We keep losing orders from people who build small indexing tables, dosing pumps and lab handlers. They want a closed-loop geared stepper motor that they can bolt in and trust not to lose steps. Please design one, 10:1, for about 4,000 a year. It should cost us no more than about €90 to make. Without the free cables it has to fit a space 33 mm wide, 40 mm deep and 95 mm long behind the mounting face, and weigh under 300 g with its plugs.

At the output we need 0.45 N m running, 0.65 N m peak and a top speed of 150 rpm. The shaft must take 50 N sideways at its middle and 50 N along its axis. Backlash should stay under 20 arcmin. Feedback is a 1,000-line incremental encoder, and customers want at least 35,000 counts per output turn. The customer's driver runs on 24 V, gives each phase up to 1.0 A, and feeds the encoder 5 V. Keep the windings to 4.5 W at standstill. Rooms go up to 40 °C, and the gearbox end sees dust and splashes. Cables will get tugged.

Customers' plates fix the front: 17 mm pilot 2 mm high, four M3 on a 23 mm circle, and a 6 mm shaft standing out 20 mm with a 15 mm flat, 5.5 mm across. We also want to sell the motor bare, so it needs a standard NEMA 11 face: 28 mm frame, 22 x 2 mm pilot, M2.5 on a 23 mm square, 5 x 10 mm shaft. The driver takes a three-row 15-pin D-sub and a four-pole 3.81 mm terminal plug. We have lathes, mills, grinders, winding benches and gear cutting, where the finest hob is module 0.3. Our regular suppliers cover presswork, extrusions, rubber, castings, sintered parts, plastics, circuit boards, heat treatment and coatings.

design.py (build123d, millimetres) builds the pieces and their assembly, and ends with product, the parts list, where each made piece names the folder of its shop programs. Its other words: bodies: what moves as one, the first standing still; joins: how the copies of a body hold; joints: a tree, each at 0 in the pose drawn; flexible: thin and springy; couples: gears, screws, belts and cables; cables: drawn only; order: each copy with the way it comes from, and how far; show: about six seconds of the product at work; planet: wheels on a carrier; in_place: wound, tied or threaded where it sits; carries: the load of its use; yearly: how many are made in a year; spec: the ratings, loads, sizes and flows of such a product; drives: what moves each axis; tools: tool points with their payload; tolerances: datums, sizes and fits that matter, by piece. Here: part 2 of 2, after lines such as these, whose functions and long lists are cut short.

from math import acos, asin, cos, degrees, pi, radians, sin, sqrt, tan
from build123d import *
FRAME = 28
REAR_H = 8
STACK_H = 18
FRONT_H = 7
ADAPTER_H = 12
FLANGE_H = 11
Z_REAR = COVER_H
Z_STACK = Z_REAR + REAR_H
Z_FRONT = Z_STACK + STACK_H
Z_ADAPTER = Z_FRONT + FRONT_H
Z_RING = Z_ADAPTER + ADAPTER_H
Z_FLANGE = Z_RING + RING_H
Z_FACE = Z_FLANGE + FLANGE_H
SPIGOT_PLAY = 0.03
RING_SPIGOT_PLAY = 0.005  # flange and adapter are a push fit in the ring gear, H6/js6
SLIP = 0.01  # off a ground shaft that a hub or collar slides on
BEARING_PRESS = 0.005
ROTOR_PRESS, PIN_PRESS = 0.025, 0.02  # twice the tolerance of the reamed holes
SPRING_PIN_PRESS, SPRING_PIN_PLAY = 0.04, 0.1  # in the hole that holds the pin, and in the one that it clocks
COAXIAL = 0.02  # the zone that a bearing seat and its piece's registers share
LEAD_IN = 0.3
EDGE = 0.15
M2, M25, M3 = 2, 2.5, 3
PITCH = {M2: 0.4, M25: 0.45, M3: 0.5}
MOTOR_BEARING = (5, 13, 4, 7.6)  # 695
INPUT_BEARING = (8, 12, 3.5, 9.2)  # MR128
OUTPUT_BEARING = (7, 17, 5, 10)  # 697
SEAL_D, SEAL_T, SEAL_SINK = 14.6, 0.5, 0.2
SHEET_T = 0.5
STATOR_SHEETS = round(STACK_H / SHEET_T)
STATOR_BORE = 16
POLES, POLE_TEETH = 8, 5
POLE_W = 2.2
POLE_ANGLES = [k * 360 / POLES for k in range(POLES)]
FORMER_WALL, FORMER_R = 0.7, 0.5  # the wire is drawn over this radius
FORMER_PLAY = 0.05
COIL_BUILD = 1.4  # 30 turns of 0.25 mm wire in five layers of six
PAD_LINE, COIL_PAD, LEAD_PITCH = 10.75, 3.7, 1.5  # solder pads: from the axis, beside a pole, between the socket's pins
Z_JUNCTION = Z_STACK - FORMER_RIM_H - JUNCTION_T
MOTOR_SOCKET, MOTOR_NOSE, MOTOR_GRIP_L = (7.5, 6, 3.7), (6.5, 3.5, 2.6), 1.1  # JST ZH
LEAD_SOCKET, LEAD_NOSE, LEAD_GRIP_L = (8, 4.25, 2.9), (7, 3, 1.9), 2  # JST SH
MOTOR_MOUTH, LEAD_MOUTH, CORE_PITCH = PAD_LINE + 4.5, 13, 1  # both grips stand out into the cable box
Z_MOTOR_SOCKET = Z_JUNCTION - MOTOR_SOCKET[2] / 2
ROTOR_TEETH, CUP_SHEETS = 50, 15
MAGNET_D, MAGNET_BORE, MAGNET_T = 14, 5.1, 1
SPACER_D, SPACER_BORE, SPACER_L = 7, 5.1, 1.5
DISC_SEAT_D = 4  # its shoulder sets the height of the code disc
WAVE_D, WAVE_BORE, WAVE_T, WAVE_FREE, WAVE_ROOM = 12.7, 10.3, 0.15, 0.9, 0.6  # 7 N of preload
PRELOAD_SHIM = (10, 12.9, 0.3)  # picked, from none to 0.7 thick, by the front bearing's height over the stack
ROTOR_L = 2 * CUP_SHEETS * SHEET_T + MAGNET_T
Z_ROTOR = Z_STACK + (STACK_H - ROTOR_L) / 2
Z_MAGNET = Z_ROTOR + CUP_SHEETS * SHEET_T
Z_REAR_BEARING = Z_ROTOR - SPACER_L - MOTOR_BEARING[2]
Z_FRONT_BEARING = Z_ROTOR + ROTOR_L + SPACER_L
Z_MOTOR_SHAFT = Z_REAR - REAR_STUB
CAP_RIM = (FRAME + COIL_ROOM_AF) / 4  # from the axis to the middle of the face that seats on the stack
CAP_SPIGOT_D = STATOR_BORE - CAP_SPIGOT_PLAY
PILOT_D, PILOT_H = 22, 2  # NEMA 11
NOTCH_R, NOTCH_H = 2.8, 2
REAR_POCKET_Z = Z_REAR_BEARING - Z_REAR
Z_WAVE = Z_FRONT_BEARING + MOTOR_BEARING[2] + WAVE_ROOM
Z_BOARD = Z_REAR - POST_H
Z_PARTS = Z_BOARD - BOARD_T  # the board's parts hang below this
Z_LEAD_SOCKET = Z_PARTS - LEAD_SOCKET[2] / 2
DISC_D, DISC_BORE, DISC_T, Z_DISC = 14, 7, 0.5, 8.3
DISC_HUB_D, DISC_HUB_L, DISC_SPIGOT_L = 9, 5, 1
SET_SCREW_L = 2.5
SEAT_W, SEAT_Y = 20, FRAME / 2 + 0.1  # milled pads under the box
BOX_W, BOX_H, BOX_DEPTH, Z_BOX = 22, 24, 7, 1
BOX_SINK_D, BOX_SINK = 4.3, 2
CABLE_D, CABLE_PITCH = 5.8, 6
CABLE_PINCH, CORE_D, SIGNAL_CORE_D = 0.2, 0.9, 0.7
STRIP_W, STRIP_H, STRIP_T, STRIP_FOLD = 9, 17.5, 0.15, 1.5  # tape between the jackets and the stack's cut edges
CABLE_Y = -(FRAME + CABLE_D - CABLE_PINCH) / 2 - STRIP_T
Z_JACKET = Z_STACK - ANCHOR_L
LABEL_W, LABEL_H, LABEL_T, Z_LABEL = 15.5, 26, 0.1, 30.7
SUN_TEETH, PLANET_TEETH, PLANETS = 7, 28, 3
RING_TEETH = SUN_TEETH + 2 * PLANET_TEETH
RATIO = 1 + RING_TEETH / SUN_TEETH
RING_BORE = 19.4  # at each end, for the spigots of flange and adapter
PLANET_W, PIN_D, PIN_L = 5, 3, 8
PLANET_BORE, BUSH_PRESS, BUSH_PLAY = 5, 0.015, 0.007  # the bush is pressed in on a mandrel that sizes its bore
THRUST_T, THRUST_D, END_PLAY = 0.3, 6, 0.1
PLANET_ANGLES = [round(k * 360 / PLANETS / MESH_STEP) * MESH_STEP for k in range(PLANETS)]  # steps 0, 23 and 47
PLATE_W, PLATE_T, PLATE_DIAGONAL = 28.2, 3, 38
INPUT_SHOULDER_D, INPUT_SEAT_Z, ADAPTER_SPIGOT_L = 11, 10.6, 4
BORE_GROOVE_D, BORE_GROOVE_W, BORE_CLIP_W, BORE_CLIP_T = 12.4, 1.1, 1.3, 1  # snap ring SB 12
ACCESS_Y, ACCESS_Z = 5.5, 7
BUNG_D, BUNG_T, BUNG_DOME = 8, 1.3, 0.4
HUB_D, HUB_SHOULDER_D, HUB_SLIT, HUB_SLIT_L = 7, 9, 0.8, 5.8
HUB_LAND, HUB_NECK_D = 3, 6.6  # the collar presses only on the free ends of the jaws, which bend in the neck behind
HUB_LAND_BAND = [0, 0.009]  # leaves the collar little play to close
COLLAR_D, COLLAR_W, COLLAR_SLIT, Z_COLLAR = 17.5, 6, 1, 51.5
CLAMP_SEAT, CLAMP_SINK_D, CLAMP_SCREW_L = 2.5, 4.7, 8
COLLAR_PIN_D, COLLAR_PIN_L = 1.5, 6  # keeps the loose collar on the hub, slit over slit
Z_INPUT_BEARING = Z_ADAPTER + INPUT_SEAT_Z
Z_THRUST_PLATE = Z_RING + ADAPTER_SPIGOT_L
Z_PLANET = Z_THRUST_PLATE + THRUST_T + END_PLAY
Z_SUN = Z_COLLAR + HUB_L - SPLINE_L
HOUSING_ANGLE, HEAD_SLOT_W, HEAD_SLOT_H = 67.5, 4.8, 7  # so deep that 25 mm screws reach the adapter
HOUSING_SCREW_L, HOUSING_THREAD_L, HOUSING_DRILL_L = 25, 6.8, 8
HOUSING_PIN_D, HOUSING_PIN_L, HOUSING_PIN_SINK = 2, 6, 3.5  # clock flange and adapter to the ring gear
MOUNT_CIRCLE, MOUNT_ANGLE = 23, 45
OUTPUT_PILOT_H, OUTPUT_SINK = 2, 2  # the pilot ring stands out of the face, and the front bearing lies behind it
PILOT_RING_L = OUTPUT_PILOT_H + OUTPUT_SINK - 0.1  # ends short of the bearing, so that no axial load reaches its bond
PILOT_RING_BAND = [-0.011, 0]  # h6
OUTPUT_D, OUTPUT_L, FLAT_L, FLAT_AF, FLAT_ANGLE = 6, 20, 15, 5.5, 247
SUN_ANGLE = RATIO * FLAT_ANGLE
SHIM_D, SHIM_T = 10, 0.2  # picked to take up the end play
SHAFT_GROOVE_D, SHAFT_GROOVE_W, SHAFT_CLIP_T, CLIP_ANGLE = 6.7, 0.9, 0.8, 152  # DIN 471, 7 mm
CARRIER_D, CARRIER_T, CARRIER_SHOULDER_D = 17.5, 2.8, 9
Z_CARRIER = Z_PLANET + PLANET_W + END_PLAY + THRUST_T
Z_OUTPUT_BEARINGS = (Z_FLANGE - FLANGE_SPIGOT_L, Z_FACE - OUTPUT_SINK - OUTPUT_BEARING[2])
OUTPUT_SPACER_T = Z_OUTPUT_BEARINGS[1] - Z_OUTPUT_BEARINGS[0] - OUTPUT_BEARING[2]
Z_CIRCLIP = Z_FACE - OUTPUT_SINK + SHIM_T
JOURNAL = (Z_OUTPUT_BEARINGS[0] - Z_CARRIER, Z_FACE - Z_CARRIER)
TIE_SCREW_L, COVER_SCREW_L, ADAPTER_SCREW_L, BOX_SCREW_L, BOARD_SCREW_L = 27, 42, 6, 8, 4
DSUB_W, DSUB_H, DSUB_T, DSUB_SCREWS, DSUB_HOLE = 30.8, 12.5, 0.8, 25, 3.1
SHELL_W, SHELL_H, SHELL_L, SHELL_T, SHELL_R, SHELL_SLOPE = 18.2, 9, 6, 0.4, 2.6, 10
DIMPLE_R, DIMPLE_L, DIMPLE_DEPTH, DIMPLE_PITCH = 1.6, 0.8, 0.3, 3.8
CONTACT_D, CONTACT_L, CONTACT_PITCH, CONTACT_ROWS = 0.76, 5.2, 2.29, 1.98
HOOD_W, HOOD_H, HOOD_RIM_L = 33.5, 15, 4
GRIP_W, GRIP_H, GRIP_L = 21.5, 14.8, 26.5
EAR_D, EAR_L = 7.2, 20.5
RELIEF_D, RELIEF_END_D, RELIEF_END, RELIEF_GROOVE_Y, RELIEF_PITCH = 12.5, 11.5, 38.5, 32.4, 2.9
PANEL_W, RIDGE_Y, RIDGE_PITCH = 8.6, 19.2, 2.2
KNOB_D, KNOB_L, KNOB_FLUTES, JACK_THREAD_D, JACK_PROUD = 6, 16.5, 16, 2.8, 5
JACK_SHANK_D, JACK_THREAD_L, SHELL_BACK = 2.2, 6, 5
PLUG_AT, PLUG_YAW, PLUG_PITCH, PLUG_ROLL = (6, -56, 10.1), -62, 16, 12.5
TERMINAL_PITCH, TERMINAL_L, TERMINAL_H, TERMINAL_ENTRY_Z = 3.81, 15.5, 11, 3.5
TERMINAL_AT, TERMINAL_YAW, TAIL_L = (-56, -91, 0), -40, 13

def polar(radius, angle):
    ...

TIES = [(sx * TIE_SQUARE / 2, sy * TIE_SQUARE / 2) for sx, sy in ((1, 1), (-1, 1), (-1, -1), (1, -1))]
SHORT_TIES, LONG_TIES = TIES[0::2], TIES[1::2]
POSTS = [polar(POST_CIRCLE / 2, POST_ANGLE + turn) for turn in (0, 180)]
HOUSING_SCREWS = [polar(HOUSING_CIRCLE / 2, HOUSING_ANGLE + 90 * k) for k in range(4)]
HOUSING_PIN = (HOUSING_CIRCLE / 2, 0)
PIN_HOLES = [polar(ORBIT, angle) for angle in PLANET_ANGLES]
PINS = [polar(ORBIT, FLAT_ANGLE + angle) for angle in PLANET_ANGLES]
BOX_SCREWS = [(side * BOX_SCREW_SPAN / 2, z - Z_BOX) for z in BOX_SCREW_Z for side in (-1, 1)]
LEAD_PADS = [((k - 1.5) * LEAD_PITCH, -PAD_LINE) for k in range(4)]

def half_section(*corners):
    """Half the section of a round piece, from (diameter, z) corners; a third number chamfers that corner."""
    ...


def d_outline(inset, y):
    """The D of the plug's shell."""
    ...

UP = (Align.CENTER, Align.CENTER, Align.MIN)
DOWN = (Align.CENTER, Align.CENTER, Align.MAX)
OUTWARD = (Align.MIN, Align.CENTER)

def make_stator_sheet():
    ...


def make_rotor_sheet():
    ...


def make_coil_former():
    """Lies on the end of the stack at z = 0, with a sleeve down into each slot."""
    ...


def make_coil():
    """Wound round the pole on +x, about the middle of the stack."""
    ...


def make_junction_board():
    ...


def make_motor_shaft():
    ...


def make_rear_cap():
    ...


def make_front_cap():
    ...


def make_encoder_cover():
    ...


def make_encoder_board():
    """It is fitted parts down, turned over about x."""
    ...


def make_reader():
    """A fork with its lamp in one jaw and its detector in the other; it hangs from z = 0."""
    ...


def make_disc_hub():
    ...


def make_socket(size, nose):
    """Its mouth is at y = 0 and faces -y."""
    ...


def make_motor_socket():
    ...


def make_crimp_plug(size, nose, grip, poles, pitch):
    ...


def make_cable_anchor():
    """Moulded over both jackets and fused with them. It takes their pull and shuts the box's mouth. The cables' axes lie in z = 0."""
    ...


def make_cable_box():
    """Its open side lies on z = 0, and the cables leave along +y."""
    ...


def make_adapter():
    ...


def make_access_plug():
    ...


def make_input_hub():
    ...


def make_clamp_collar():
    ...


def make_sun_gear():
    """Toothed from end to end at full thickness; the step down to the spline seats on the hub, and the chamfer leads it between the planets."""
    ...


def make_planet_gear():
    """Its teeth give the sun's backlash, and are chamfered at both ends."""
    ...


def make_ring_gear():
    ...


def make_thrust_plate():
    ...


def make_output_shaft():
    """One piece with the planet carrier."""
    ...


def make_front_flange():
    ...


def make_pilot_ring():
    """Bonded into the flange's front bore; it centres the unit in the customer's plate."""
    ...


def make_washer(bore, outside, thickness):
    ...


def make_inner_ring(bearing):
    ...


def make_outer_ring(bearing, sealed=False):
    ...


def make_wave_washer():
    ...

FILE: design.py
def make_shaft_circlip():
    """DIN 471, 7 x 0.8, open toward +x."""
    with BuildPart() as clip:
        with BuildSketch():
            with Locations((-0.3, 0)):
                Circle(SHAFT_GROOVE_D / 2 + 1.1)
            with Locations((4.5, 0)), GridLocations(0, 3, 1, 2):
                RectangleRounded(3.8, 2.4, 1)
            Circle(SHAFT_GROOVE_D / 2, mode=Mode.SUBTRACT)
            Rectangle(SHAFT_GROOVE_D, 0.8, align=OUTWARD, mode=Mode.SUBTRACT)
            with Locations((5, 0)), GridLocations(0, 3.1, 1, 2):
                Circle(0.6, mode=Mode.SUBTRACT)
        extrude(amount=SHAFT_CLIP_T)
    return clip.part


def make_bore_circlip():
    """SB 12, open toward +x. It has no lugs, so it bears on the outer ring alone."""
    with BuildPart() as clip:
        with BuildSketch():
            Circle(BORE_GROOVE_D / 2)
            Circle(BORE_GROOVE_D / 2 - BORE_CLIP_W, mode=Mode.SUBTRACT)
            Polygon((0, 0), polar(BORE_GROOVE_D, -20), polar(BORE_GROOVE_D, 20), align=None, mode=Mode.SUBTRACT)
        extrude(amount=BORE_CLIP_T)
    return clip.part


def make_planet_pin():
    with BuildPart() as pin:
        Cylinder(PIN_D / 2, PIN_L, align=UP)
        chamfer(pin.edges().filter_by(GeomType.CIRCLE), LEAD_IN)
    return pin.part


def make_planet_bush():
    bore, outside = PIN_D + BUSH_PLAY, PLANET_BORE + BUSH_PRESS
    with BuildPart() as bush:
        revolve(half_section((bore, 0, EDGE), (outside, 0, EDGE), (outside, PLANET_W, EDGE), (bore, PLANET_W, EDGE)), Axis.Z)
    return bush.part


def make_spring_pin(d, length):
    """ISO 8752, slit toward +x."""
    bore, outside = 0.6 * d, d + SPRING_PIN_PRESS
    with BuildPart() as pin:
        revolve(half_section((bore, 0), (0.8 * d, 0), (outside, LEAD_IN), (outside, length - LEAD_IN), (0.8 * d, length), (bore, length)), Axis.Z)
        Box(d, 0.1 * d, length, align=(*OUTWARD, Align.MIN), mode=Mode.SUBTRACT)
    return pin.part


def make_pan_screw(d, length):
    """Cross-recessed: M2 to ISO 7045, M2.5 with the small head of GB/T 823."""
    head_d, head_h = {M2: (4, 1.6), M25: (4.2, 1.8)}[d]
    with BuildPart() as screw:
        Cylinder(head_d / 2, head_h, align=UP)
        fillet(screw.edges().sort_by(Axis.Z)[-1], head_h / 2)
        Cylinder(d / 2, length, align=DOWN)
        chamfer(screw.edges().sort_by(Axis.Z)[0], 0.12 * d)
        for plane in (Plane.XZ, Plane.YZ):
            with BuildSketch(plane):
                with Locations((0, head_h)):
                    Trapezoid(d, 0.6 * head_h, 55, rotation=180, align=(Align.CENTER, Align.MIN))
            extrude(amount=0.12 * d, both=True, mode=Mode.SUBTRACT)
    return screw.part


def make_socket_screw(length):
    """ISO 4762, M2.5."""
    with BuildPart() as screw:
        revolve(half_section((0, -length), (M25, -length, LEAD_IN), (M25, 0), (4.5, 0), (4.5, M25, 0.2), (0, M25)), Axis.Z)
        with BuildSketch(Plane.XY.offset(M25)):
            RegularPolygon(1, 6, major_radius=False)
        extrude(amount=-1.4, mode=Mode.SUBTRACT)
    return screw.part


def make_set_screw():
    with BuildPart() as screw:
        Cylinder(M2 / 2, SET_SCREW_L, align=DOWN)
        chamfer(screw.edges().sort_by(Axis.Z)[0], 0.24)
        with BuildSketch():
            RegularPolygon(0.45, 6, major_radius=False)
        extrude(amount=-0.8, mode=Mode.SUBTRACT)
    return screw.part


def make_label():
    with BuildPart() as label:
        with BuildSketch(Plane.YZ):
            RectangleRounded(LABEL_W, LABEL_H, 1)
        extrude(amount=-LABEL_T)
    return label.part


def make_edge_strip():
    """Stuck on the stack behind the cables, and folded round its lower edge, which lies along x."""
    with BuildPart() as strip:
        with BuildSketch(Plane.YZ) as section:
            with Locations((-STRIP_T, -STRIP_T)):
                Rectangle(STRIP_T, STRIP_H, align=Align.MIN)
                Rectangle(STRIP_FOLD, STRIP_T, align=Align.MIN)
            fillet(section.vertices().sort_by_distance((-STRIP_T, -STRIP_T))[0], STRIP_T)
        extrude(amount=STRIP_W / 2, both=True)
    return strip.part


# The moulded plug of the encoder cable: it mates toward -y, and its flange lies at y = 0


def make_plug_hood():
    with BuildPart() as hood:
        with BuildSketch(Plane.XZ):
            Rectangle(GRIP_W, GRIP_H)
        extrude(amount=-GRIP_L)
        fillet(hood.edges().filter_by_position(Axis.Y, 1, GRIP_L), 3)
        with BuildSketch(Plane.XZ):
            RectangleRounded(HOOD_W, HOOD_H, 2.5)
        rim = extrude(amount=-HOOD_RIM_L, mode=Mode.PRIVATE)
        add(rim.fillet(0.4, rim.edges().group_by(Axis.Y)[-1]))
        with BuildSketch(Plane.XZ):
            SlotCenterToCenter(DSUB_SCREWS, EAR_D)
        extrude(amount=-EAR_L)
        with BuildSketch() as relief:
            Polygon((0, GRIP_L - 3), (RELIEF_D / 2, GRIP_L - 3), (RELIEF_END_D / 2, RELIEF_END), (0, RELIEF_END), align=None)
            fillet(relief.vertices().sort_by_distance((RELIEF_END_D / 2, RELIEF_END))[0], 0.8)
            with Locations((RELIEF_D / 2, RELIEF_GROOVE_Y)), GridLocations(0, RELIEF_PITCH, 1, 3):
                Rectangle(4, 1.1, mode=Mode.SUBTRACT)
        revolve(axis=Axis.Y)
        for face in (Plane.XY.offset(GRIP_H / 2), Plane.XY.offset(-GRIP_H / 2)):
            with BuildSketch(face):  # finger grooves
                with Locations((0, RIDGE_Y)), GridLocations(0, RIDGE_PITCH, 1, 3):
                    SlotOverall(PANEL_W + 0.4, 0.9)
            extrude(amount=0.6, both=True, mode=Mode.SUBTRACT)
            with BuildSketch(face):  # sunk panel
                with Locations((0, HOOD_RIM_L + 0.3)):
                    Rectangle(PANEL_W, RIDGE_Y - RIDGE_PITCH - HOOD_RIM_L - 0.3, align=(Align.CENTER, Align.MIN))
            extrude(amount=0.2, both=True, mode=Mode.SUBTRACT)
        with BuildSketch(Plane.XZ):
            RectangleRounded(DSUB_W, DSUB_H, 1.5)
        extrude(amount=-DSUB_T, mode=Mode.SUBTRACT)
        extrude(d_outline(0, 0), -SHELL_BACK, mode=Mode.SUBTRACT)
        with Locations(Plane.XZ), GridLocations(DSUB_SCREWS, 0, 2, 1):
            CounterBoreHole(JACK_SHANK_D / 2 + 0.1, DSUB_HOLE / 2, JACK_THREAD_L - JACK_PROUD + 0.2, EAR_L)
        with Locations(Plane.XZ.offset(-EAR_L)), GridLocations(DSUB_SCREWS, 0, 2, 1):
            Cylinder(KNOB_D / 2 + 0.15, KNOB_L, align=DOWN, mode=Mode.SUBTRACT)
        with Locations(Plane.XZ.offset(-SHELL_BACK)):
            Cylinder(CABLE_D / 2, RELIEF_END, align=DOWN, mode=Mode.SUBTRACT)
    return hood.part


def dimples():
    """Three oblong earthing dimples on each long side of the shell."""
    with BuildPart() as dimple:
        Cylinder(DIMPLE_R, DIMPLE_L + 2 * DIMPLE_R, rotation=(90, 0, 0))
        fillet(dimple.edges().filter_by(GeomType.CIRCLE), DIMPLE_R - 0.1)
    level = SHELL_H / 2 + DIMPLE_R - DIMPLE_DEPTH
    with BuildPart() as rows:
        with Locations((0, -SHELL_L / 2, level), (0, -SHELL_L / 2, -level)), GridLocations(DIMPLE_PITCH, 0, 3, 1):
            add(dimple.part)
    return rows.part


def make_plug_shell():
    with BuildPart() as shell:
        with BuildSketch(Plane.XZ):
            RectangleRounded(DSUB_W, DSUB_H, 1.5)
            with GridLocations(DSUB_SCREWS, 0, 2, 1):
                Circle(DSUB_HOLE / 2, mode=Mode.SUBTRACT)
        extrude(amount=-DSUB_T)
        extrude(d_outline(0, SHELL_BACK), SHELL_BACK + SHELL_L)
        extrude(d_outline(-0.6, 0), 0.6)
        extrude(d_outline(SHELL_T, SHELL_BACK), SHELL_BACK + SHELL_L, mode=Mode.SUBTRACT)
        add(dimples(), mode=Mode.SUBTRACT)
    return shell.part


def make_plug_contacts():
    """The insert with its fifteen pins."""
    with BuildPart() as contacts:
        extrude(d_outline(SHELL_T, 0), -SHELL_BACK)
        with BuildSketch(Plane.XZ):
            with Locations((CONTACT_PITCH / 4, CONTACT_ROWS), (-CONTACT_PITCH / 4, 0), (CONTACT_PITCH / 4, -CONTACT_ROWS)):
                with GridLocations(CONTACT_PITCH, 0, 5, 1):
                    Circle(CONTACT_D / 2)
        extrude(amount=CONTACT_L)
        fillet(contacts.edges().group_by(Axis.Y)[0], 0.3)
    return contacts.part


def make_thumbscrew():
    """Along z, from the shoulder of its knob."""
    tip = -EAR_L - JACK_PROUD
    with BuildPart() as screw:
        revolve(half_section((0, tip), (JACK_THREAD_D, tip, 0.4), (JACK_THREAD_D, tip + JACK_THREAD_L), (JACK_SHANK_D, tip + JACK_THREAD_L),
                             (JACK_SHANK_D, KNOB_L / 2), (0, KNOB_L / 2)), Axis.Z)
    return screw.part


def make_thumbscrew_knob():
    with BuildPart() as knob:
        Cylinder(KNOB_D / 2, KNOB_L, align=UP)
        chamfer(knob.edges().sort_by(Axis.Z)[-1], 0.5)
        with PolarLocations(KNOB_D / 2 + 0.1, KNOB_FLUTES, 180 / KNOB_FLUTES):
            Hole(0.35)
        with Locations((0, 0, KNOB_L)):
            Box(KNOB_D, 0.8, 1.5, align=DOWN, mode=Mode.SUBTRACT)
        Cylinder(JACK_SHANK_D / 2, KNOB_L / 2, align=UP, mode=Mode.SUBTRACT)
    return knob.part


def make_phase_plug():
    """The cores enter at y = 0 from +y."""
    with BuildPart() as plug:
        Box(4 * TERMINAL_PITCH + 0.8, TERMINAL_L - 7, TERMINAL_H, align=(Align.CENTER, Align.MAX, Align.MIN))
        chamfer(plug.edges().filter_by(Axis.X).group_by(Axis.Z)[-1], 1.5)
        with BuildSketch(Plane.XZ) as noses:
            with Locations((0, TERMINAL_ENTRY_Z)), GridLocations(TERMINAL_PITCH, 0, 4, 1):
                Rectangle(3.2, 5)
            fillet(noses.vertices().group_by(Axis.Y)[0], 1.2)
        extrude(amount=TERMINAL_L)
        with Locations((0, 0, TERMINAL_ENTRY_Z), (0, -TERMINAL_L, TERMINAL_ENTRY_Z)), GridLocations(TERMINAL_PITCH, 0, 4, 1):
            Box(2, 8, 2.6, mode=Mode.SUBTRACT)
        with Locations((0, -4, TERMINAL_H)), GridLocations(TERMINAL_PITCH, 0, 4, 1):
            Hole(1.4, 2)
            Box(2.6, 0.5, 5.2, mode=Mode.SUBTRACT)
    return plug.part


PLUG = Pos(PLUG_AT) * Rot(Z=PLUG_YAW) * Rot(X=PLUG_PITCH) * Rot(Y=PLUG_ROLL)
THUMBSCREWS = [PLUG * Pos(side * DSUB_SCREWS / 2, EAR_L + 0.1, 0) * Rot(X=-90) for side in (-1, 1)]
TERMINAL = Pos(TERMINAL_AT) * Rot(Z=TERMINAL_YAW)

if __name__ == "__main__":
    stator_sheet, rotor_sheet, former, coil = make_stator_sheet(), make_rotor_sheet(), make_coil_former(), make_coil()
    motor_inner, motor_outer = make_inner_ring(MOTOR_BEARING), make_outer_ring(MOTOR_BEARING)
    output_inner, output_outer = make_inner_ring(OUTPUT_BEARING), make_outer_ring(OUTPUT_BEARING, sealed=True)
    seal = make_washer(OUTPUT_BEARING[3] + 0.1, SEAL_D, SEAL_T)
    planet, pin, housing_pin = make_planet_gear(), make_planet_pin(), make_spring_pin(HOUSING_PIN_D, HOUSING_PIN_L)
    bush, thrust_washer = make_planet_bush(), make_washer(PIN_D + 0.05, THRUST_D, THRUST_T)
    tie_screw, cover_screw = make_pan_screw(M25, TIE_SCREW_L), make_pan_screw(M25, COVER_SCREW_L)
    adapter_screw, housing_screw = make_pan_screw(M25, ADAPTER_SCREW_L), make_socket_screw(HOUSING_SCREW_L)
    box_screw, board_screw = make_pan_screw(M2, BOX_SCREW_L), make_pan_screw(M2, BOARD_SCREW_L)
    thumbscrew, knob = make_thumbscrew(), make_thumbscrew_knob()

    cups = ((Z_ROTOR, 0), (Z_MAGNET + MAGNET_T, 180 / ROTOR_TEETH))
    motor_bearings = (Z_REAR_BEARING, Z_FRONT_BEARING)
    seal_levels = (SEAL_SINK, OUTPUT_BEARING[2] - SEAL_SINK - SEAL_T)
    planet_turns = [(FLAT_ANGLE + angle) * (1 - RING_TEETH / PLANET_TEETH) + 180 / PLANET_TEETH for angle in PLANET_ANGLES]
    bung_x = -sqrt((FRAME / 2) ** 2 - (ACCESS_Y - BUNG_D / 2) ** 2)
    lead_socket_at, motor_socket_at = (0, -LEAD_MOUTH, Z_LEAD_SOCKET), (0, -MOTOR_MOUTH, Z_MOTOR_SOCKET)

    assembly = Compound(children=[
        Location((0, 0, 0)) * make_encoder_cover(),  # Encoder cover-1
        Location((0, 0, Z_REAR)) * make_rear_cap(),  # Rear cap-1
        *[Location((0, 0, Z_STACK + k * SHEET_T)) * stator_sheet for k in range(STATOR_SHEETS)],  # Stator sheet
        Location((0, 0, Z_STACK), (180, 0, 0)) * former,  # Coil former-1
        Location((0, 0, Z_FRONT)) * former,  # Coil former-2
        *[Location((0, 0, Z_STACK + STACK_H / 2), angle) * coil for angle in POLE_ANGLES],  # Coil
        Location((0, 0, Z_JUNCTION)) * make_junction_board(),  # Junction board-1
        Location(motor_socket_at) * make_motor_socket(),  # Motor socket-1
        Location(motor_socket_at) * make_crimp_plug(MOTOR_SOCKET, MOTOR_NOSE, MOTOR_GRIP_L, 4, LEAD_PITCH),  # Motor plug-1
        Location((0, 0, Z_FRONT)) * make_front_cap(),  # Front cap-1
        *[Location((x, y, Z_REAR + NOTCH_H), (180, 0, 0)) * tie_screw for x, y in SHORT_TIES],  # Tie screw
        *[Location((x, y, NOTCH_H), (180, 0, 0)) * cover_screw for x, y in LONG_TIES],  # Cover screw
        Location((0, 0, Z_MOTOR_SHAFT)) * make_motor_shaft(),  # Motor shaft-1
        *[Location((0, 0, z + k * SHEET_T), turn) * rotor_sheet for z, turn in cups for k in range(CUP_SHEETS)],  # Rotor sheet
        Location((0, 0, Z_MAGNET)) * make_washer(MAGNET_BORE, MAGNET_D, MAGNET_T),  # Rotor magnet-1
        Location((0, 0, Z_ROTOR + ROTOR_L)) * make_washer(SPACER_BORE, SPACER_D, SPACER_L),  # Rotor spacer-1
        *[Location((0, 0, z)) * motor_inner for z in motor_bearings],  # Motor bearing inner
        *[Location((0, 0, z)) * motor_outer for z in motor_bearings],  # Motor bearing outer
        Location((0, 0, Z_WAVE)) * make_washer(*PRELOAD_SHIM),  # Preload shim-1
        Location((0, 0, Z_WAVE), (180, 0, 0)) * make_wave_washer(),  # Wave washer-1
        Location((0, 0, Z_BOARD), (180, 0, 0)) * make_encoder_board(),  # Encoder board-1
        Location((0, 0, Z_PARTS)) * make_reader(),  # Encoder reader-1
        Location(lead_socket_at) * make_socket(LEAD_SOCKET, LEAD_NOSE),  # Lead socket-1
        Location(lead_socket_at) * make_crimp_plug(LEAD_SOCKET, LEAD_NOSE, LEAD_GRIP_L, 6, CORE_PITCH),  # Lead plug-1
        *[Location((x, y, Z_PARTS), (180, 0, 0)) * board_screw for x, y in POSTS],  # Board screw
        Location((0, 0, Z_DISC - DISC_HUB_L)) * make_disc_hub(),  # Disc hub-1
        Location((0, 0, Z_DISC)) * make_washer(DISC_BORE, DISC_D, DISC_T),  # Code disc-1
        Location((-DISC_SEAT_D / 2 - SET_SCREW_L, 0, Z_DISC - DISC_HUB_L / 2), (0, -90, 0)) * make_set_screw(),  # Set screw-1
        Location((0, -FRAME / 2, Z_STACK)) * make_edge_strip(),  # Edge strip-1
        Location((0, CABLE_Y, Z_STACK), (90, 0, 0)) * make_cable_anchor(),  # Cable anchor-1
        Location((0, -SEAT_Y, Z_BOX), (90, 0, 0)) * make_cable_box(),  # Cable box-1
        *[Location((x, BOX_SINK - BOX_DEPTH - SEAT_Y, Z_BOX + y), (90, 0, 0)) * box_screw for x, y in BOX_SCREWS],  # Box screw
        Location((-FRAME / 2, 0, Z_LABEL)) * make_label(),  # Label-1
        Location((0, 0, Z_ADAPTER)) * make_adapter(),  # Adapter-1
        *[Location((x, y, Z_ADAPTER + PLATE_T)) * adapter_screw for x, y in TIES],  # Adapter screw
        Location((bung_x, -ACCESS_Y, Z_ADAPTER + ACCESS_Z), (0, -90, 0)) * make_access_plug(),  # Access plug-1
        Location((0, 0, Z_COLLAR)) * make_input_hub(),  # Input hub-1
        Location((0, 0, Z_COLLAR)) * make_clamp_collar(),  # Clamp collar-1
        Location((0, COLLAR_D / 2, Z_COLLAR + COLLAR_W / 2), (90, 0, 0)) * make_spring_pin(COLLAR_PIN_D, COLLAR_PIN_L),  # Collar pin-1
        Location((-CLAMP_SEAT, -ACCESS_Y, Z_COLLAR + COLLAR_W / 2), (0, -90, 0)) * make_socket_screw(CLAMP_SCREW_L),  # Clamp screw-1
        Location((0, 0, Z_INPUT_BEARING)) * make_inner_ring(INPUT_BEARING),  # Input bearing inner-1
        Location((0, 0, Z_INPUT_BEARING)) * make_outer_ring(INPUT_BEARING),  # Input bearing outer-1
        Location((0, 0, Z_INPUT_BEARING + INPUT_BEARING[2] + BORE_GROOVE_W - BORE_CLIP_T)) * make_bore_circlip(),  # Bore circlip-1
        Location((0, 0, Z_SUN), SUN_ANGLE) * make_sun_gear(),  # Sun gear-1
        Location((0, 0, Z_THRUST_PLATE)) * make_thrust_plate(),  # Thrust plate-1
        *[Location((x, y, Z_PLANET), turn) * planet for (x, y), turn in zip(PINS, planet_turns)],  # Planet gear
        *[Location((x, y, Z_PLANET)) * bush for x, y in PINS],  # Planet bush
        *[Location((x, y, Z_CARRIER - THRUST_T)) * thrust_washer for x, y in PINS],  # Thrust washer
        *[Location((x, y, Z_CARRIER + CARRIER_T - PIN_L)) * pin for x, y in PINS],  # Planet pin
        Location((0, 0, Z_RING)) * make_ring_gear(),  # Ring gear-1
        Location((*HOUSING_PIN, Z_RING - HOUSING_PIN_SINK)) * housing_pin,  # Housing pin-1
        Location((*HOUSING_PIN, Z_FLANGE + HOUSING_PIN_SINK - HOUSING_PIN_L)) * housing_pin,  # Housing pin-2
        Location((0, 0, Z_CARRIER), FLAT_ANGLE) * make_output_shaft(),  # Output shaft-1
        Location((0, 0, Z_FLANGE)) * make_front_flange(),  # Front flange-1
        Location((0, 0, Z_FACE + OUTPUT_PILOT_H - PILOT_RING_L)) * make_pilot_ring(),  # Pilot ring-1
        *[Location((0, 0, z)) * output_inner for z in Z_OUTPUT_BEARINGS],  # Output bearing inner
        *[Location((0, 0, z)) * output_outer for z in Z_OUTPUT_BEARINGS],  # Output bearing outer
        *[Location((0, 0, z + level)) * seal for z in Z_OUTPUT_BEARINGS for level in seal_levels],  # Output bearing seal
        Location((0, 0, Z_OUTPUT_BEARINGS[1] - OUTPUT_SPACER_T)) * make_washer(OUTPUT_BEARING[0] + 0.05, SHIM_D, OUTPUT_SPACER_T),  # Bearing spacer-1
        Location((0, 0, Z_CIRCLIP - SHIM_T)) * make_washer(OUTPUT_BEARING[0] + 0.05, SHIM_D, SHIM_T),  # Shim-1
        Location((0, 0, Z_CIRCLIP), CLIP_ANGLE) * make_shaft_circlip(),  # Shaft circlip-1
        *[Location((x, y, Z_FACE - HEAD_SLOT_H)) * housing_screw for x, y in HOUSING_SCREWS],  # Housing screw
        PLUG * make_plug_hood(),  # Plug hood-1
        PLUG * make_plug_shell(),  # Plug shell-1
        PLUG * make_plug_contacts(),  # Plug contacts-1
        *[place * thumbscrew for place in THUMBSCREWS],  # Thumbscrew
        *[place * knob for place in THUMBSCREWS],  # Thumbscrew knob
        TERMINAL * make_phase_plug(),  # Phase plug-1
    ])


def copies(name, count, first=1):
    return [f"{name}-{k}" for k in range(first, first + count)]


def on(place, point):
    return tuple((place * Pos(point)).position)


def along(place, direction):
    return tuple((place * Pos(direction)).position - place.position)


def cable(d, finish, *points):
    """Each point is a place, or a place and a direction."""
    return {"d": d, "finish": finish, "through": [["frame", *p] if len(p) == 2 else ["frame", p] for p in points]}


def put(names, way, travel):
    return {"put": [names] if isinstance(names, str) else names, "from": way, "travel": travel}


ABOVE, BELOW, LEFT, RIGHT, FRONT, BACK = (0, 0, 1), (0, 0, -1), (-1, 0, 0), (1, 0, 0), (0, -1, 0), (0, 1, 0)

# The free loops of the two cables
ENCODER_LOOP = [(-3, -20.5, 53), (-2, -23.5, 73), (0, -27, 93), (4, -31.5, 111.5), (10, -36.5, 125), (17, -41, 128.5), (25, -44.5, 124.5),
                (31, -46.5, 117), (40, -48, 100), (47, -47, 79), (50, -42.5, 57), (47, -39.5, 36.5)]
PHASE_LOOP = [(3.5, -22.5, 42), (5, -33, 65), (8, -42, 86), (14, -50.5, 105.5), (21, -53.5, 114.5), (28, -55.5, 115.5), (36, -55.5, 109.5),
              (42, -53.5, 101), (49.5, -48, 88.5), (54, -43.5, 76.5), (58, -39, 64.5), (61, -32, 40.5), (58, -26.5, 21), (50, -25, 8.5),
              (35, -28, 3), (15.5, -36.5, 3), (-5, -46.5, 3), (-17.5, -54, 3), (-28.5, -62, 3), (-37.5, -70.5, 3)]

jackets = [
    cable(CABLE_D, "#2e2e30 plastic", ((-CABLE_PITCH / 2, CABLE_Y, Z_JACKET), ABOVE), ((-CABLE_PITCH / 2, CABLE_Y, Z_BOX + BOX_H + 1), ABOVE), *ENCODER_LOOP,
          (on(PLUG, (0, RELIEF_END, 0)), along(PLUG, FRONT)), (on(PLUG, (0, SHELL_BACK, 0)), along(PLUG, FRONT))),
    cable(CABLE_D, "#2e2e30 plastic", ((CABLE_PITCH / 2, CABLE_Y, Z_JACKET), ABOVE), ((CABLE_PITCH / 2, CABLE_Y, Z_BOX + BOX_H + 1), ABOVE), *PHASE_LOOP,
          (on(TERMINAL, (0, TAIL_L, 3)), along(TERMINAL, FRONT))),
]
PHASE_COLOURS = ("black", "green", "red", "blue")  # B-, B+, A+, A-
CORE_BEND, Z_LOOP = 3 * CORE_D, 7.5  # the phase cores make a slack loop in the foot of the box
LANE_X, LANE_Y = 3.25, CABLE_Y - 0.1  # the cores pass down on either side of the motor's plug


def phase_core(k, colour):
    """Down from the jacket, round the loop, and up under the lid into the motor's plug."""
    x, y, pole, back = LANE_X + (k < 2) * CORE_D, LANE_Y - k % 2 * CORE_PITCH, LEAD_PADS[k][0], -MOTOR_MOUTH - MOTOR_GRIP_L
    rise_x, rise_y = (k - 1) * CORE_D - LANE_X, back - CORE_BEND
    return cable(CORE_D, f"{colour} plastic", ((x, y, Z_JACKET), BELOW), ((x, y, Z_LOOP), BELOW),
                 (((x + rise_x) / 2, (y + rise_y) / 2, Z_LOOP - (x - rise_x) / 2), (rise_x - x, rise_y - y, 0)), ((rise_x, rise_y, Z_LOOP), ABOVE),
                 ((pole, rise_y, Z_MOTOR_SOCKET - CORE_BEND), ABOVE), ((pole, back, Z_MOTOR_SOCKET), BACK), ((pole, -MOTOR_MOUTH, Z_MOTOR_SOCKET), BACK))


def encoder_core(k, colour):
    x, y, pole = -LANE_X - (k < 3) * CORE_D, LANE_Y - k % 3 * SIGNAL_CORE_D, (k - 2.5) * CORE_PITCH
    return cable(SIGNAL_CORE_D, f"{colour} plastic", ((x, y, Z_JACKET), BELOW), ((x, y, Z_MOTOR_SOCKET), BELOW),
                 ((pole, -LEAD_MOUTH - LEAD_GRIP_L, Z_LEAD_SOCKET), BACK), ((pole, -LEAD_MOUTH, Z_LEAD_SOCKET), BACK))


phase_cores = [phase_core(k, colour) for k, colour in enumerate(PHASE_COLOURS)]
phase_tails = [cable(CORE_D, f"{colour} plastic", (on(TERMINAL, (k - 1.5, TAIL_L, 3)), along(TERMINAL, FRONT)),
                     (on(TERMINAL, ((k - 1.5) * TERMINAL_PITCH, 1, TERMINAL_ENTRY_Z)), along(TERMINAL, FRONT)),
                     (on(TERMINAL, ((k - 1.5) * TERMINAL_PITCH, -4, TERMINAL_ENTRY_Z)), along(TERMINAL, FRONT)))
               for k, colour in enumerate(PHASE_COLOURS)]
ENCODER_COLOURS = ("yellow", "green", "white", "blue", "black", "red")  # A+, A-, B-, B+, ground, 5 V
encoder_cores = [encoder_core(k, colour) for k, colour in enumerate(ENCODER_COLOURS)]

coil_tails = [cable(0.25, "copper", (on(Rot(Z=angle), (PAD_LINE, side * (POLE_W / 2 + FORMER_PLAY + FORMER_WALL + COIL_BUILD), Z_STACK)), BELOW),
                    (on(Rot(Z=angle), (PAD_LINE, side * COIL_PAD, Z_JUNCTION)), BELOW))
              for angle in POLE_ANGLES for side in (-1, 1)]

stator_sheets, rotor_sheets = copies("Stator sheet", STATOR_SHEETS), copies("Rotor sheet", 2 * CUP_SHEETS)
planets = range(1, PLANETS + 1)
rear_spigot, front_spigot = [0, CAP_SPIGOT_D / 2, REAR_H + EDGE], [0, CAP_SPIGOT_D / 2, -EDGE]
adapter_spigot, flange_spigot = ([0, (RING_BORE - RING_SPIGOT_PLAY) / 2, z] for z in (ADAPTER_H + 1, -1))
BLACK = "#2c2b2a paint"
LEAD = "moulded encoder cable with HD15 D-sub plug and thumbscrews, 6 x AWG28"
BEARING_697 = "ball bearing 697-2RS, 7 x 17 x 5"
BEARING_MR128 = "ball bearing MR128-ZZ, 8 x 12 x 3.5"


def small_pan_screw(kind, length):
    return {"bought": f"pan head {kind} M2.5x{length}", "material": "steel", "finish": "blackened steel",
            "threads": [{"male": True, "d": M25, "pitch": PITCH[M25], "from": [0, 0, 0], "to": [0, 0, -length]}]}


def coaxial(d, z, size):
    return {"at": [0, d / 2, z], "size": size, "position": COAXIAL}


def output_bearing(k):
    return [f"Output bearing inner-{k}", f"Output bearing outer-{k}", *copies("Output bearing seal", 2, 2 * k - 1)]


product = {
    "name": "Closed-loop geared stepper motor, 28 mm, 10:1",
    "yearly": 4000,
    "pieces": {
        "Encoder cover": {"folder": "encoder_cover", "material": "aluminium A380", "finish": BLACK},
        "Rear cap": {"folder": "rear_cap", "material": "aluminium A380", "finish": BLACK},
        "Front cap": {"folder": "front_cap", "material": "aluminium A380", "finish": BLACK},
        "Stator sheet": {"folder": "stator_sheet", "material": "electrical steel M400-50A", "finish": BLACK},  # the strip comes with insulating bonding varnish on its faces
        "Rotor sheet": {"folder": "rotor_sheet", "material": "electrical steel M400-50A", "finish": "steel"},  # insulated by a phosphate core plate
        "Coil former": {"folder": "coil_former", "material": "PA6", "finish": "white plastic"},
        "Junction board": {"folder": "junction_board", "material": "FR4", "finish": "green plastic"},
        "Motor shaft": {"folder": "motor_shaft", "material": "stainless steel 303", "finish": "stainless steel"},
        "Encoder board": {"folder": "encoder_board", "material": "FR4", "finish": "green plastic"},
        "Disc hub": {"folder": "disc_hub", "material": "brass C360", "finish": "brass"},
        "Cable box": {"folder": "cable_box", "material": "PA6-GF30", "finish": "#262626 plastic"},
        "Cable anchor": {"folder": "cable_anchor", "material": "TPU", "finish": "black rubber"},
        "Adapter": {"folder": "adapter", "material": "aluminium 6061-T6", "finish": "aluminium"},
        "Access plug": {"folder": "access_plug", "material": "rubber NBR", "finish": "black rubber"},
        "Input hub": {"folder": "input_hub", "material": "alloy steel 42CrMo4", "finish": "steel"},
        "Clamp collar": {"folder": "clamp_collar", "material": "alloy steel 42CrMo4", "finish": "steel"},
        "Sun gear": {"folder": "sun_gear", "material": "case-hardening steel 16MnCr5", "finish": "steel"},
        "Planet gear": {"folder": "planet_gear", "material": "case-hardening steel 16MnCr5", "finish": "steel"},
        "Thrust plate": {"folder": "thrust_plate", "material": "spring steel", "finish": "steel"},
        "Ring gear": {"folder": "ring_gear", "material": "alloy steel 42CrMo4", "finish": "nickel"},
        "Output shaft": {"folder": "output_shaft", "material": "alloy steel 42CrMo4", "finish": "steel"},
        "Front flange": {"folder": "front_flange", "material": "aluminium 6061-T6", "finish": "aluminium"},
        "Pilot ring": {"folder": "pilot_ring", "material": "stainless steel 303", "finish": "stainless steel"},
        "Coil": {"bought": "enamelled copper wire 0.25 mm, 30 turns, 1 A", "material": "copper", "finish": "copper", "grams": 0.7},
        "Rotor magnet": {"bought": "neodymium ring magnet N35SH 14 x 5.1 x 1, axial", "material": "neodymium", "finish": "nickel", "grams": 1},
        "Rotor spacer": {"bought": "nylon spacer 5.1 x 7 x 1.5", "material": "PA6", "finish": "white plastic"},
        "Motor bearing inner": {"bought": "BEARING 695"},
        "Motor bearing outer": {"bought": "BEARING 695"},
        "Wave washer": {"bought": f"wave spring washer {WAVE_BORE} x {WAVE_D} x {WAVE_T}, free height {WAVE_FREE}", "material": "spring steel", "finish": "blackened steel", "flexible": True},
        "Preload shim": {"bought": "shim washer 10 x 13 x 0.3", "material": "spring steel", "finish": "steel"},
        "Tie screw": small_pan_screw("motor tie screw", TIE_SCREW_L),
        "Cover screw": small_pan_screw("motor tie screw", COVER_SCREW_L),
        "Adapter screw": small_pan_screw("screw GB/T 823", ADAPTER_SCREW_L),
        "Encoder reader": {"bought": "two-channel optical encoder module 5 V 20 mA", "material": "PC", "finish": "black plastic", "grams": 0.5},
        "Code disc": {"bought": f"code disc {DISC_D} x {DISC_BORE} x {DISC_T}, chrome on glass, 1000 lines", "material": "glass", "finish": "clear"},
        "Lead socket": {"bought": "socket JST SM06B-SRSS-TB", "material": "PA6", "finish": "#e8e0c8 plastic"},
        "Lead plug": {"bought": "crimp plug JST SHR-06V-S", "material": "PBT-GF30", "finish": "white plastic"},
        "Motor socket": {"bought": "socket JST S4B-ZR", "material": "PA6", "finish": "#e8e0c8 plastic"},
        "Motor plug": {"bought": "crimp plug JST ZHR-4", "material": "PA6", "finish": "white plastic"},
        "Board screw": {"bought": f"ISO7045 M2x{BOARD_SCREW_L}"},
        "Set screw": {"bought": f"ISO4026 M2x{SET_SCREW_L}", "finish": "blackened steel"},
        "Box screw": {"bought": f"ISO7045 M2x{BOX_SCREW_L}", "finish": "blackened steel"},
        "Label": {"bought": "self-adhesive polyester label 26 x 15.5", "material": "PET", "finish": "white plastic"},
        "Edge strip": {"bought": f"self-adhesive polyester insulating tape {STRIP_W} x {STRIP_T}", "material": "PET", "finish": "#2c2b2a plastic"},
        "Clamp screw": {"bought": f"ISO4762 M2.5x{CLAMP_SCREW_L}", "finish": "blackened steel"},
        "Housing screw": {"bought": f"ISO4762 M2.5x{HOUSING_SCREW_L}", "finish": "blackened steel"},
        "Input bearing inner": {"bought": BEARING_MR128, "material": "steel", "finish": "steel", "grams": 0.4},
        "Input bearing outer": {"bought": BEARING_MR128, "material": "steel", "finish": "steel", "grams": 0.7},
        "Bore circlip": {"bought": "snap ring SB 12, a bore circlip without lugs", "material": "spring steel", "finish": "blackened steel", "flexible": True},
        "Collar pin": {"bought": f"spring pin ISO 8752 {COLLAR_PIN_D} x {COLLAR_PIN_L}", "material": "spring steel", "finish": "blackened steel"},
        "Housing pin": {"bought": f"spring pin ISO 8752 {HOUSING_PIN_D} x {HOUSING_PIN_L}", "material": "spring steel", "finish": "blackened steel"},
        "Planet bush": {"bought": f"oil-filled sintered bronze bush {PIN_D} x {PLANET_BORE} x {PLANET_W}", "material": "sintered bronze", "finish": "bronze"},
        "Thrust washer": {"bought": "shim washer DIN 988 3 x 6 x 0.3", "material": "spring steel", "finish": "steel"},
        "Planet pin": {"bought": f"hardened and ground dowel pin {PIN_D} h6 x {PIN_L}", "material": "bearing steel 100Cr6", "finish": "steel"},
        "Output bearing inner": {"bought": BEARING_697, "material": "steel", "finish": "steel", "grams": 1.4},
        "Output bearing outer": {"bought": BEARING_697, "material": "steel", "finish": "steel", "grams": 3.6},
        "Output bearing seal": {"bought": BEARING_697, "material": "rubber NBR", "finish": "black rubber", "grams": 0.1},
        "Bearing spacer": {"bought": "shim washer 7 x 10 x 1", "material": "spring steel", "finish": "steel"},
        "Shim": {"bought": "shim washer 7 x 10 x 0.2", "material": "spring steel", "finish": "steel"},
        "Shaft circlip": {"bought": "circlip DIN 471 7 x 0.8", "material": "spring steel", "finish": "blackened steel", "flexible": True},
        "Plug hood": {"bought": LEAD, "material": "PVC", "finish": "#333335 plastic"},
        "Plug shell": {"bought": LEAD, "material": "steel", "finish": "nickel"},
        "Plug contacts": {"bought": LEAD, "material": "brass", "finish": "gold", "grams": 2},
        "Thumbscrew": {"bought": LEAD, "material": "steel", "finish": "nickel"},
        "Thumbscrew knob": {"bought": LEAD, "material": "PVC", "finish": "#333335 plastic"},
        "Phase plug": {"bought": "pluggable terminal block, 4 poles, 3.81 mm, 8 A", "material": "PA6", "finish": "green plastic", "grams": 3},
    },
    "bodies": {
        "frame": ["Encoder cover-1"],
        "output": ["Output shaft-1", *copies("Planet pin", PLANETS), *copies("Thrust washer", PLANETS), *copies("Output bearing inner", 2), "Bearing spacer-1",
                   "Shim-1", "Shaft circlip-1"],
        "rotor": ["Motor shaft-1", *rotor_sheets, "Rotor magnet-1", "Rotor spacer-1", *copies("Motor bearing inner", 2), "Disc hub-1", "Code disc-1",
                  "Set screw-1", "Input hub-1", "Clamp collar-1", "Collar pin-1", "Clamp screw-1", "Input bearing inner-1", "Sun gear-1"],
        **{f"planet {k}": [f"Planet gear-{k}", f"Planet bush-{k}"] for k in planets},
        **{f"thumbscrew {k}": [f"Thumbscrew-{k}", f"Thumbscrew knob-{k}"] for k in (1, 2)},
    },
    # Every screw of motor, encoder and gearbox goes in with medium threadlocker, which is no join of its own here
    "joins": [
        *[[lower, upper, "glue"] for lower, upper in zip(stator_sheets, stator_sheets[1:])],  # baked bonding varnish
        *[[winding, end, "tie"] for winding in copies("Coil", POLES) for end in copies("Coil former", 2)],  # wound over both
        ["Junction board-1", "Coil former-1", "glue"],
        *[[sheet, "Motor shaft-1", "press"] for sheet in rotor_sheets],
        *[["Rotor magnet-1", sheet, "glue"] for sheet in copies("Rotor sheet", 2, CUP_SHEETS)],
        *[[ring, "Motor shaft-1", "press"] for ring in copies("Motor bearing inner", 2)],
        ["Code disc-1", "Disc hub-1", "glue"],
        ["Encoder reader-1", "Encoder board-1", "solder"],
        ["Lead socket-1", "Encoder board-1", "solder"],
        ["Lead plug-1", "Lead socket-1", "press"],  # the connector's own friction lock, which pulls apart by hand
        ["Motor socket-1", "Junction board-1", "solder"],
        ["Motor plug-1", "Motor socket-1", "press"],  # a friction lock too
        ["Label-1", f"Stator sheet-{STATOR_SHEETS // 2}", "glue"],  # it sticks to the whole stack and both caps
        ["Edge strip-1", f"Stator sheet-{STATOR_SHEETS // 2}", "glue"],  # it sticks to the whole stack
        ["Access plug-1", "Adapter-1", "press"],
        ["Sun gear-1", "Input hub-1", "press"],
        ["Input bearing inner-1", "Input hub-1", "press"],
        ["Clamp collar-1", "Input hub-1", "clamp"],  # its screw is tightened to 0.9 N m
        ["Input hub-1", "Motor shaft-1", "clamp"],
        ["Collar pin-1", "Clamp collar-1", "press"],
        ["Housing pin-1", "Adapter-1", "press"],
        ["Housing pin-2", "Front flange-1", "press"],
        ["Pilot ring-1", "Front flange-1", "glue"],  # retaining compound
        *[[f"Planet bush-{k}", f"Planet gear-{k}", "press"] for k in planets],
        *[[f"Planet pin-{k}", "Output shaft-1", "press"] for k in planets],
        *[[ring, "Output shaft-1", "press"] for ring in copies("Output bearing inner", 2)],
        ["Bore circlip-1", "Adapter-1", "snap"],
        ["Shaft circlip-1", "Output shaft-1", "snap"],
    ],
    "joints": [
        {"name": "output", "type": "hinge", "on": "frame", "moves": "output", "at": [0, 0, Z_FACE], "axis": ABOVE},
        {"name": "rotor", "type": "hinge", "on": "frame", "moves": "rotor", "at": [0, 0, Z_MAGNET], "axis": ABOVE},
        *[{"name": f"planet {k}", "type": "hinge", "on": "output", "moves": f"planet {k}", "at": [x, y, Z_PLANET + PLANET_W / 2], "axis": ABOVE}
          for k, (x, y) in zip(planets, PINS)],
        *[{"name": f"thumbscrew {k}", "type": "hinge", "on": "frame", "moves": f"thumbscrew {k}", "at": on(place, (0, 0, 0)), "axis": along(place, ABOVE)}
          for k, place in enumerate(THUMBSCREWS, 1)],
    ],
    "couples": [
        *[{"follows": f"planet {k}", "drive": "output", "ratio": -RING_TEETH / PLANET_TEETH, "between": [f"Planet gear-{k}", "Ring gear-1"], "planet": True}
          for k in planets],
        {"follows": "rotor", "drive": "output", "ratio": RATIO, "between": ["Sun gear-1", "Planet gear-1"], "planet": True},
    ],
    # The motor holds 0.07 N m and gives 0.049 N m when slow, through 10:1 at 93 %; at the top speed of 150 rpm a tenth of that is left.
    "drives": [{"joint": "output", "by": [f"Stator sheet-{STATOR_SHEETS // 2}", "Rotor magnet-1"], "rated": 0.45, "peak": 0.65, "speed": 900, "brake": False}],
    "tools": [{"on": "Output shaft-1", "at": [0, 0, Z_FACE + OUTPUT_L], "payload_kg": 5}],  # the shaft's rated load of 50 N
    "carries": [{"on": ["Output shaft-1"], "newtons": 50}],
    # Rails: the external closed-loop driver chops 24 V to 1.0 A a phase, and gives the encoder 5 V at 0.1 A.
    # Motor: driver, phase plug, four-core cable (AWG26), JST ZH plug and socket, junction board, two chains of four coils (2.1 ohm each).
    # Encoder: reader, AM26C31 line driver, JST SH plug, six-core cable (AWG28), D-sub, the driver's RS-422 inputs.
    # There is no brake, fan, limit switch or stop button: disabling the driver or cutting its supply stops the motor.
    "cables": [*jackets, *phase_cores, *phase_tails, *encoder_cores, *coil_tails],
    "order": [
        {"put": ["Rear cap-1"]},
        {"group": "junction", "steps": [{"put": ["Junction board-1"]}, put("Motor socket-1", BELOW, 10)]},
        {"group": "stator", "steps": [
            # The sheets are stacked on an expanding mandrel in their ground bores, and baked on it into one block; the tie holes locate nothing
            {"put": [stator_sheets[0]]},
            *[put(sheet, ABOVE, 5) for sheet in stator_sheets[1:]],
            put("Coil former-1", BELOW, 15),
            put("Coil former-2", ABOVE, 15),
            {"put": copies("Coil", POLES), "in_place": "wound"},
            put("@junction", BELOW, 10),
        ]},
        put("@stator", ABOVE, 15),
        {"group": "rotor", "steps": [
            {"put": ["Motor shaft-1"]},
            # Each cup is pressed on as a stack, the first against the collar, in a toothed nest that sets the two half a pitch apart
            *[put(name, ABOVE, 40) for name in (*rotor_sheets[:CUP_SHEETS], "Rotor magnet-1", *rotor_sheets[CUP_SHEETS:])],
            put("Rotor spacer-1", ABOVE, 30),
            put(["Motor bearing inner-1", "Motor bearing outer-1"], BELOW, 30),
            put(["Motor bearing inner-2", "Motor bearing outer-2"], ABOVE, 30),
        ]},
        put("@rotor", ABOVE, 50),  # the rear bearing seats on its pocket's floor, and so locates the code disc
        # The front bearing's height is gauged, and the shim and the wave washer go into the cap in grease
        {"group": "front cap", "steps": [{"put": ["Front cap-1"]}, put("Preload shim-1", BELOW, 15), put("Wave washer-1", BELOW, 15)]},
        put("@front cap", ABOVE, 25),
        put(copies("Tie screw", 2), BELOW, 35),
        {"group": "disc", "steps": [{"put": ["Disc hub-1"]}, put("Code disc-1", ABOVE, 5)]},
        put("@disc", BELOW, 15),  # up to the shaft's shoulder
        put("Set screw-1", LEFT, 15),
        {"group": "board", "steps": [{"put": ["Encoder board-1"]}, put("Lead socket-1", BELOW, 10), put("Encoder reader-1", BELOW, 10)]},
        put("@board", RIGHT, 30),  # held against the pilot while its screws are tightened
        put(copies("Board screw", 2), BELOW, 20),
        put("Encoder cover-1", BELOW, 20),
        put(copies("Cover screw", 2), BELOW, 50),
        {"group": "collar", "steps": [{"put": ["Clamp collar-1"]}, put("Clamp screw-1", LEFT, 20)]},
        {"group": "sun", "steps": [
            {"put": ["Input hub-1"]},
            put("Sun gear-1", ABOVE, 10),
            put("@collar", BELOW, 15),
            put("Collar pin-1", BACK, 10),  # flush with the collar's rim
        ]},
        {"group": "input", "steps": [
            {"put": ["Adapter-1"]},
            put("Housing pin-1", ABOVE, 10),
            put(["Input bearing inner-1", "Input bearing outer-1"], ABOVE, 15),
            put("Bore circlip-1", ABOVE, 15),
            put("@sun", BELOW, 25),  # a tube through the circlip backs the inner ring
            put("Thrust plate-1", ABOVE, 15),  # in grease
        ]},
        *[{"group": f"planet {k}", "steps": [{"put": [f"Planet gear-{k}"]}, put(f"Planet bush-{k}", ABOVE, 10)]} for k in planets],
        # Each output bearing is pressed by its inner ring, with the carrier on the anvil; its outer ring slides in the flange
        {"group": "carrier", "steps": [
            {"put": ["Output shaft-1"]},
            put(copies("Planet pin", PLANETS), BELOW, 10),
            put(output_bearing(1), ABOVE, 35),
            put("Bearing spacer-1", ABOVE, 30),
        ]},
        {"group": "gearbox", "steps": [
            {"put": ["Front flange-1"]},
            put("Housing pin-2", BELOW, 10),
            put("@carrier", BELOW, 35),
            put(output_bearing(2), ABOVE, 30),
            put("Shim-1", ABOVE, 25),
            put("Shaft circlip-1", ABOVE, 25),
            put("Pilot ring-1", ABOVE, 25),  # a stop on the flange's face sets its height
            # From here it stands shaft down, so that washers and planets rest on the carrier
            put(copies("Thrust washer", PLANETS), BELOW, 10),
            *[put(f"@planet {k}", BELOW, 10) for k in planets],  # timed round a dummy sun, which is drawn out once the ring is on
            put("Ring gear-1", BELOW, 20),
            put("@input", BELOW, 15),  # the hub is turned slowly until the sun drops into mesh
            put(copies("Housing screw", 4), ABOVE, 35),
        ]},
        put("@gearbox", ABOVE, 20),  # seated, then clamped: the shaft centres it in the pilot's play before the adapter screws lock it
        put(copies("Adapter screw", 4), ABOVE, 45),
        put("Access plug-1", LEFT, 10),
        put(["Plug hood-1", "Plug shell-1", "Plug contacts-1", *copies("Thumbscrew", 2), *copies("Thumbscrew knob", 2)], ABOVE, 30),
        put("Phase plug-1", ABOVE, 20),
        put("Edge strip-1", FRONT, 10),
        put("Lead plug-1", FRONT, 10),
        put("Motor plug-1", FRONT, 10),
        put("Cable anchor-1", FRONT, 10),
        put("Cable box-1", FRONT, 15),
        put(copies("Box screw", 4), FRONT, 15),
        put("Label-1", LEFT, 5),
    ],
    # The rotor's three bearings are lined up by the stator's bore and the motor's pilot, and by no screw
    "tolerances": {
        "Stator sheet": {"features": [{"at": [0, 0, SHEET_T / 2], "d": STATOR_BORE, "size": "H6"}]},
        "Rear cap": {"datums": [[0, CAP_RIM, REAR_H], rear_spigot],
                     "features": [{"at": rear_spigot, "size": "js6"}, coaxial(MOTOR_BEARING[1], REAR_POCKET_Z + 1, "H7")]},
        "Front cap": {"datums": [[0, CAP_RIM, 0], front_spigot],
                      "features": [{"at": front_spigot, "size": "js6"}, coaxial(MOTOR_BEARING[1], 1, "H7"),
                                   coaxial(PILOT_D - SPIGOT_PLAY, FRONT_H + 1, "js7")]},
        "Adapter": {"datums": [[0, CAP_RIM, ADAPTER_H], [0, INPUT_BEARING[1] / 2, INPUT_SEAT_Z + 1]],
                    "features": [coaxial(PILOT_D, 1, "H7"), {"at": adapter_spigot, "size": "js6", "position": COAXIAL}]},
        # The ring gear's spigots, the output bearings' seats and the planet pins set the gears' centre distances
        "Front flange": {"datums": [[0, CAP_RIM, 0], flange_spigot],
                         "features": [{"at": flange_spigot, "size": "js6"}, *[coaxial(OUTPUT_BEARING[1], z, "H7") for z in (1, FLANGE_H - 1)]]},
        "Pilot ring": {"features": [{"at": [0, OUTPUT_BEARING[1] / 2, PILOT_RING_L / 2], "size": PILOT_RING_BAND}]},
        "Output shaft": {"datums": [[0, CARRIER_SHOULDER_D / 2 - LEAD_IN, JOURNAL[0]], [0, (OUTPUT_BEARING[0] + BEARING_PRESS) / 2, sum(JOURNAL) / 2]],
                         "features": [{"at": [x, y, CARRIER_T / 2], "d": PIN_D - PIN_PRESS, "size": "H7", "position": COAXIAL} for x, y in PIN_HOLES]},
        "Input hub": {"features": [{"at": [(HUB_D - SLIP) / 2, 0, HUB_LAND / 2], "size": HUB_LAND_BAND}]},
    },
    "show": [{"move": {"output": 90}, "seconds": 0.8}, {"move": {"output": 180}, "seconds": 0.8},
             {"move": {"output": 720}, "seconds": 2.2, "steady": True}, {"move": {"output": 0}, "seconds": 2.4}],
    "spec": {"grams": 261, "volts": 24, "watts": 4.5, "mates": [["Front flange-1", f"PCD {MOUNT_CIRCLE}"], ["Front cap-1", "NEMA 11"]],
             "loads": [{"on": "Output shaft-1", "newtons": 50, "way": RIGHT, "at": [0, 0, Z_FACE + OUTPUT_L / 2]}, {"joint": "output", "newton_metres": 0.65}]},
}
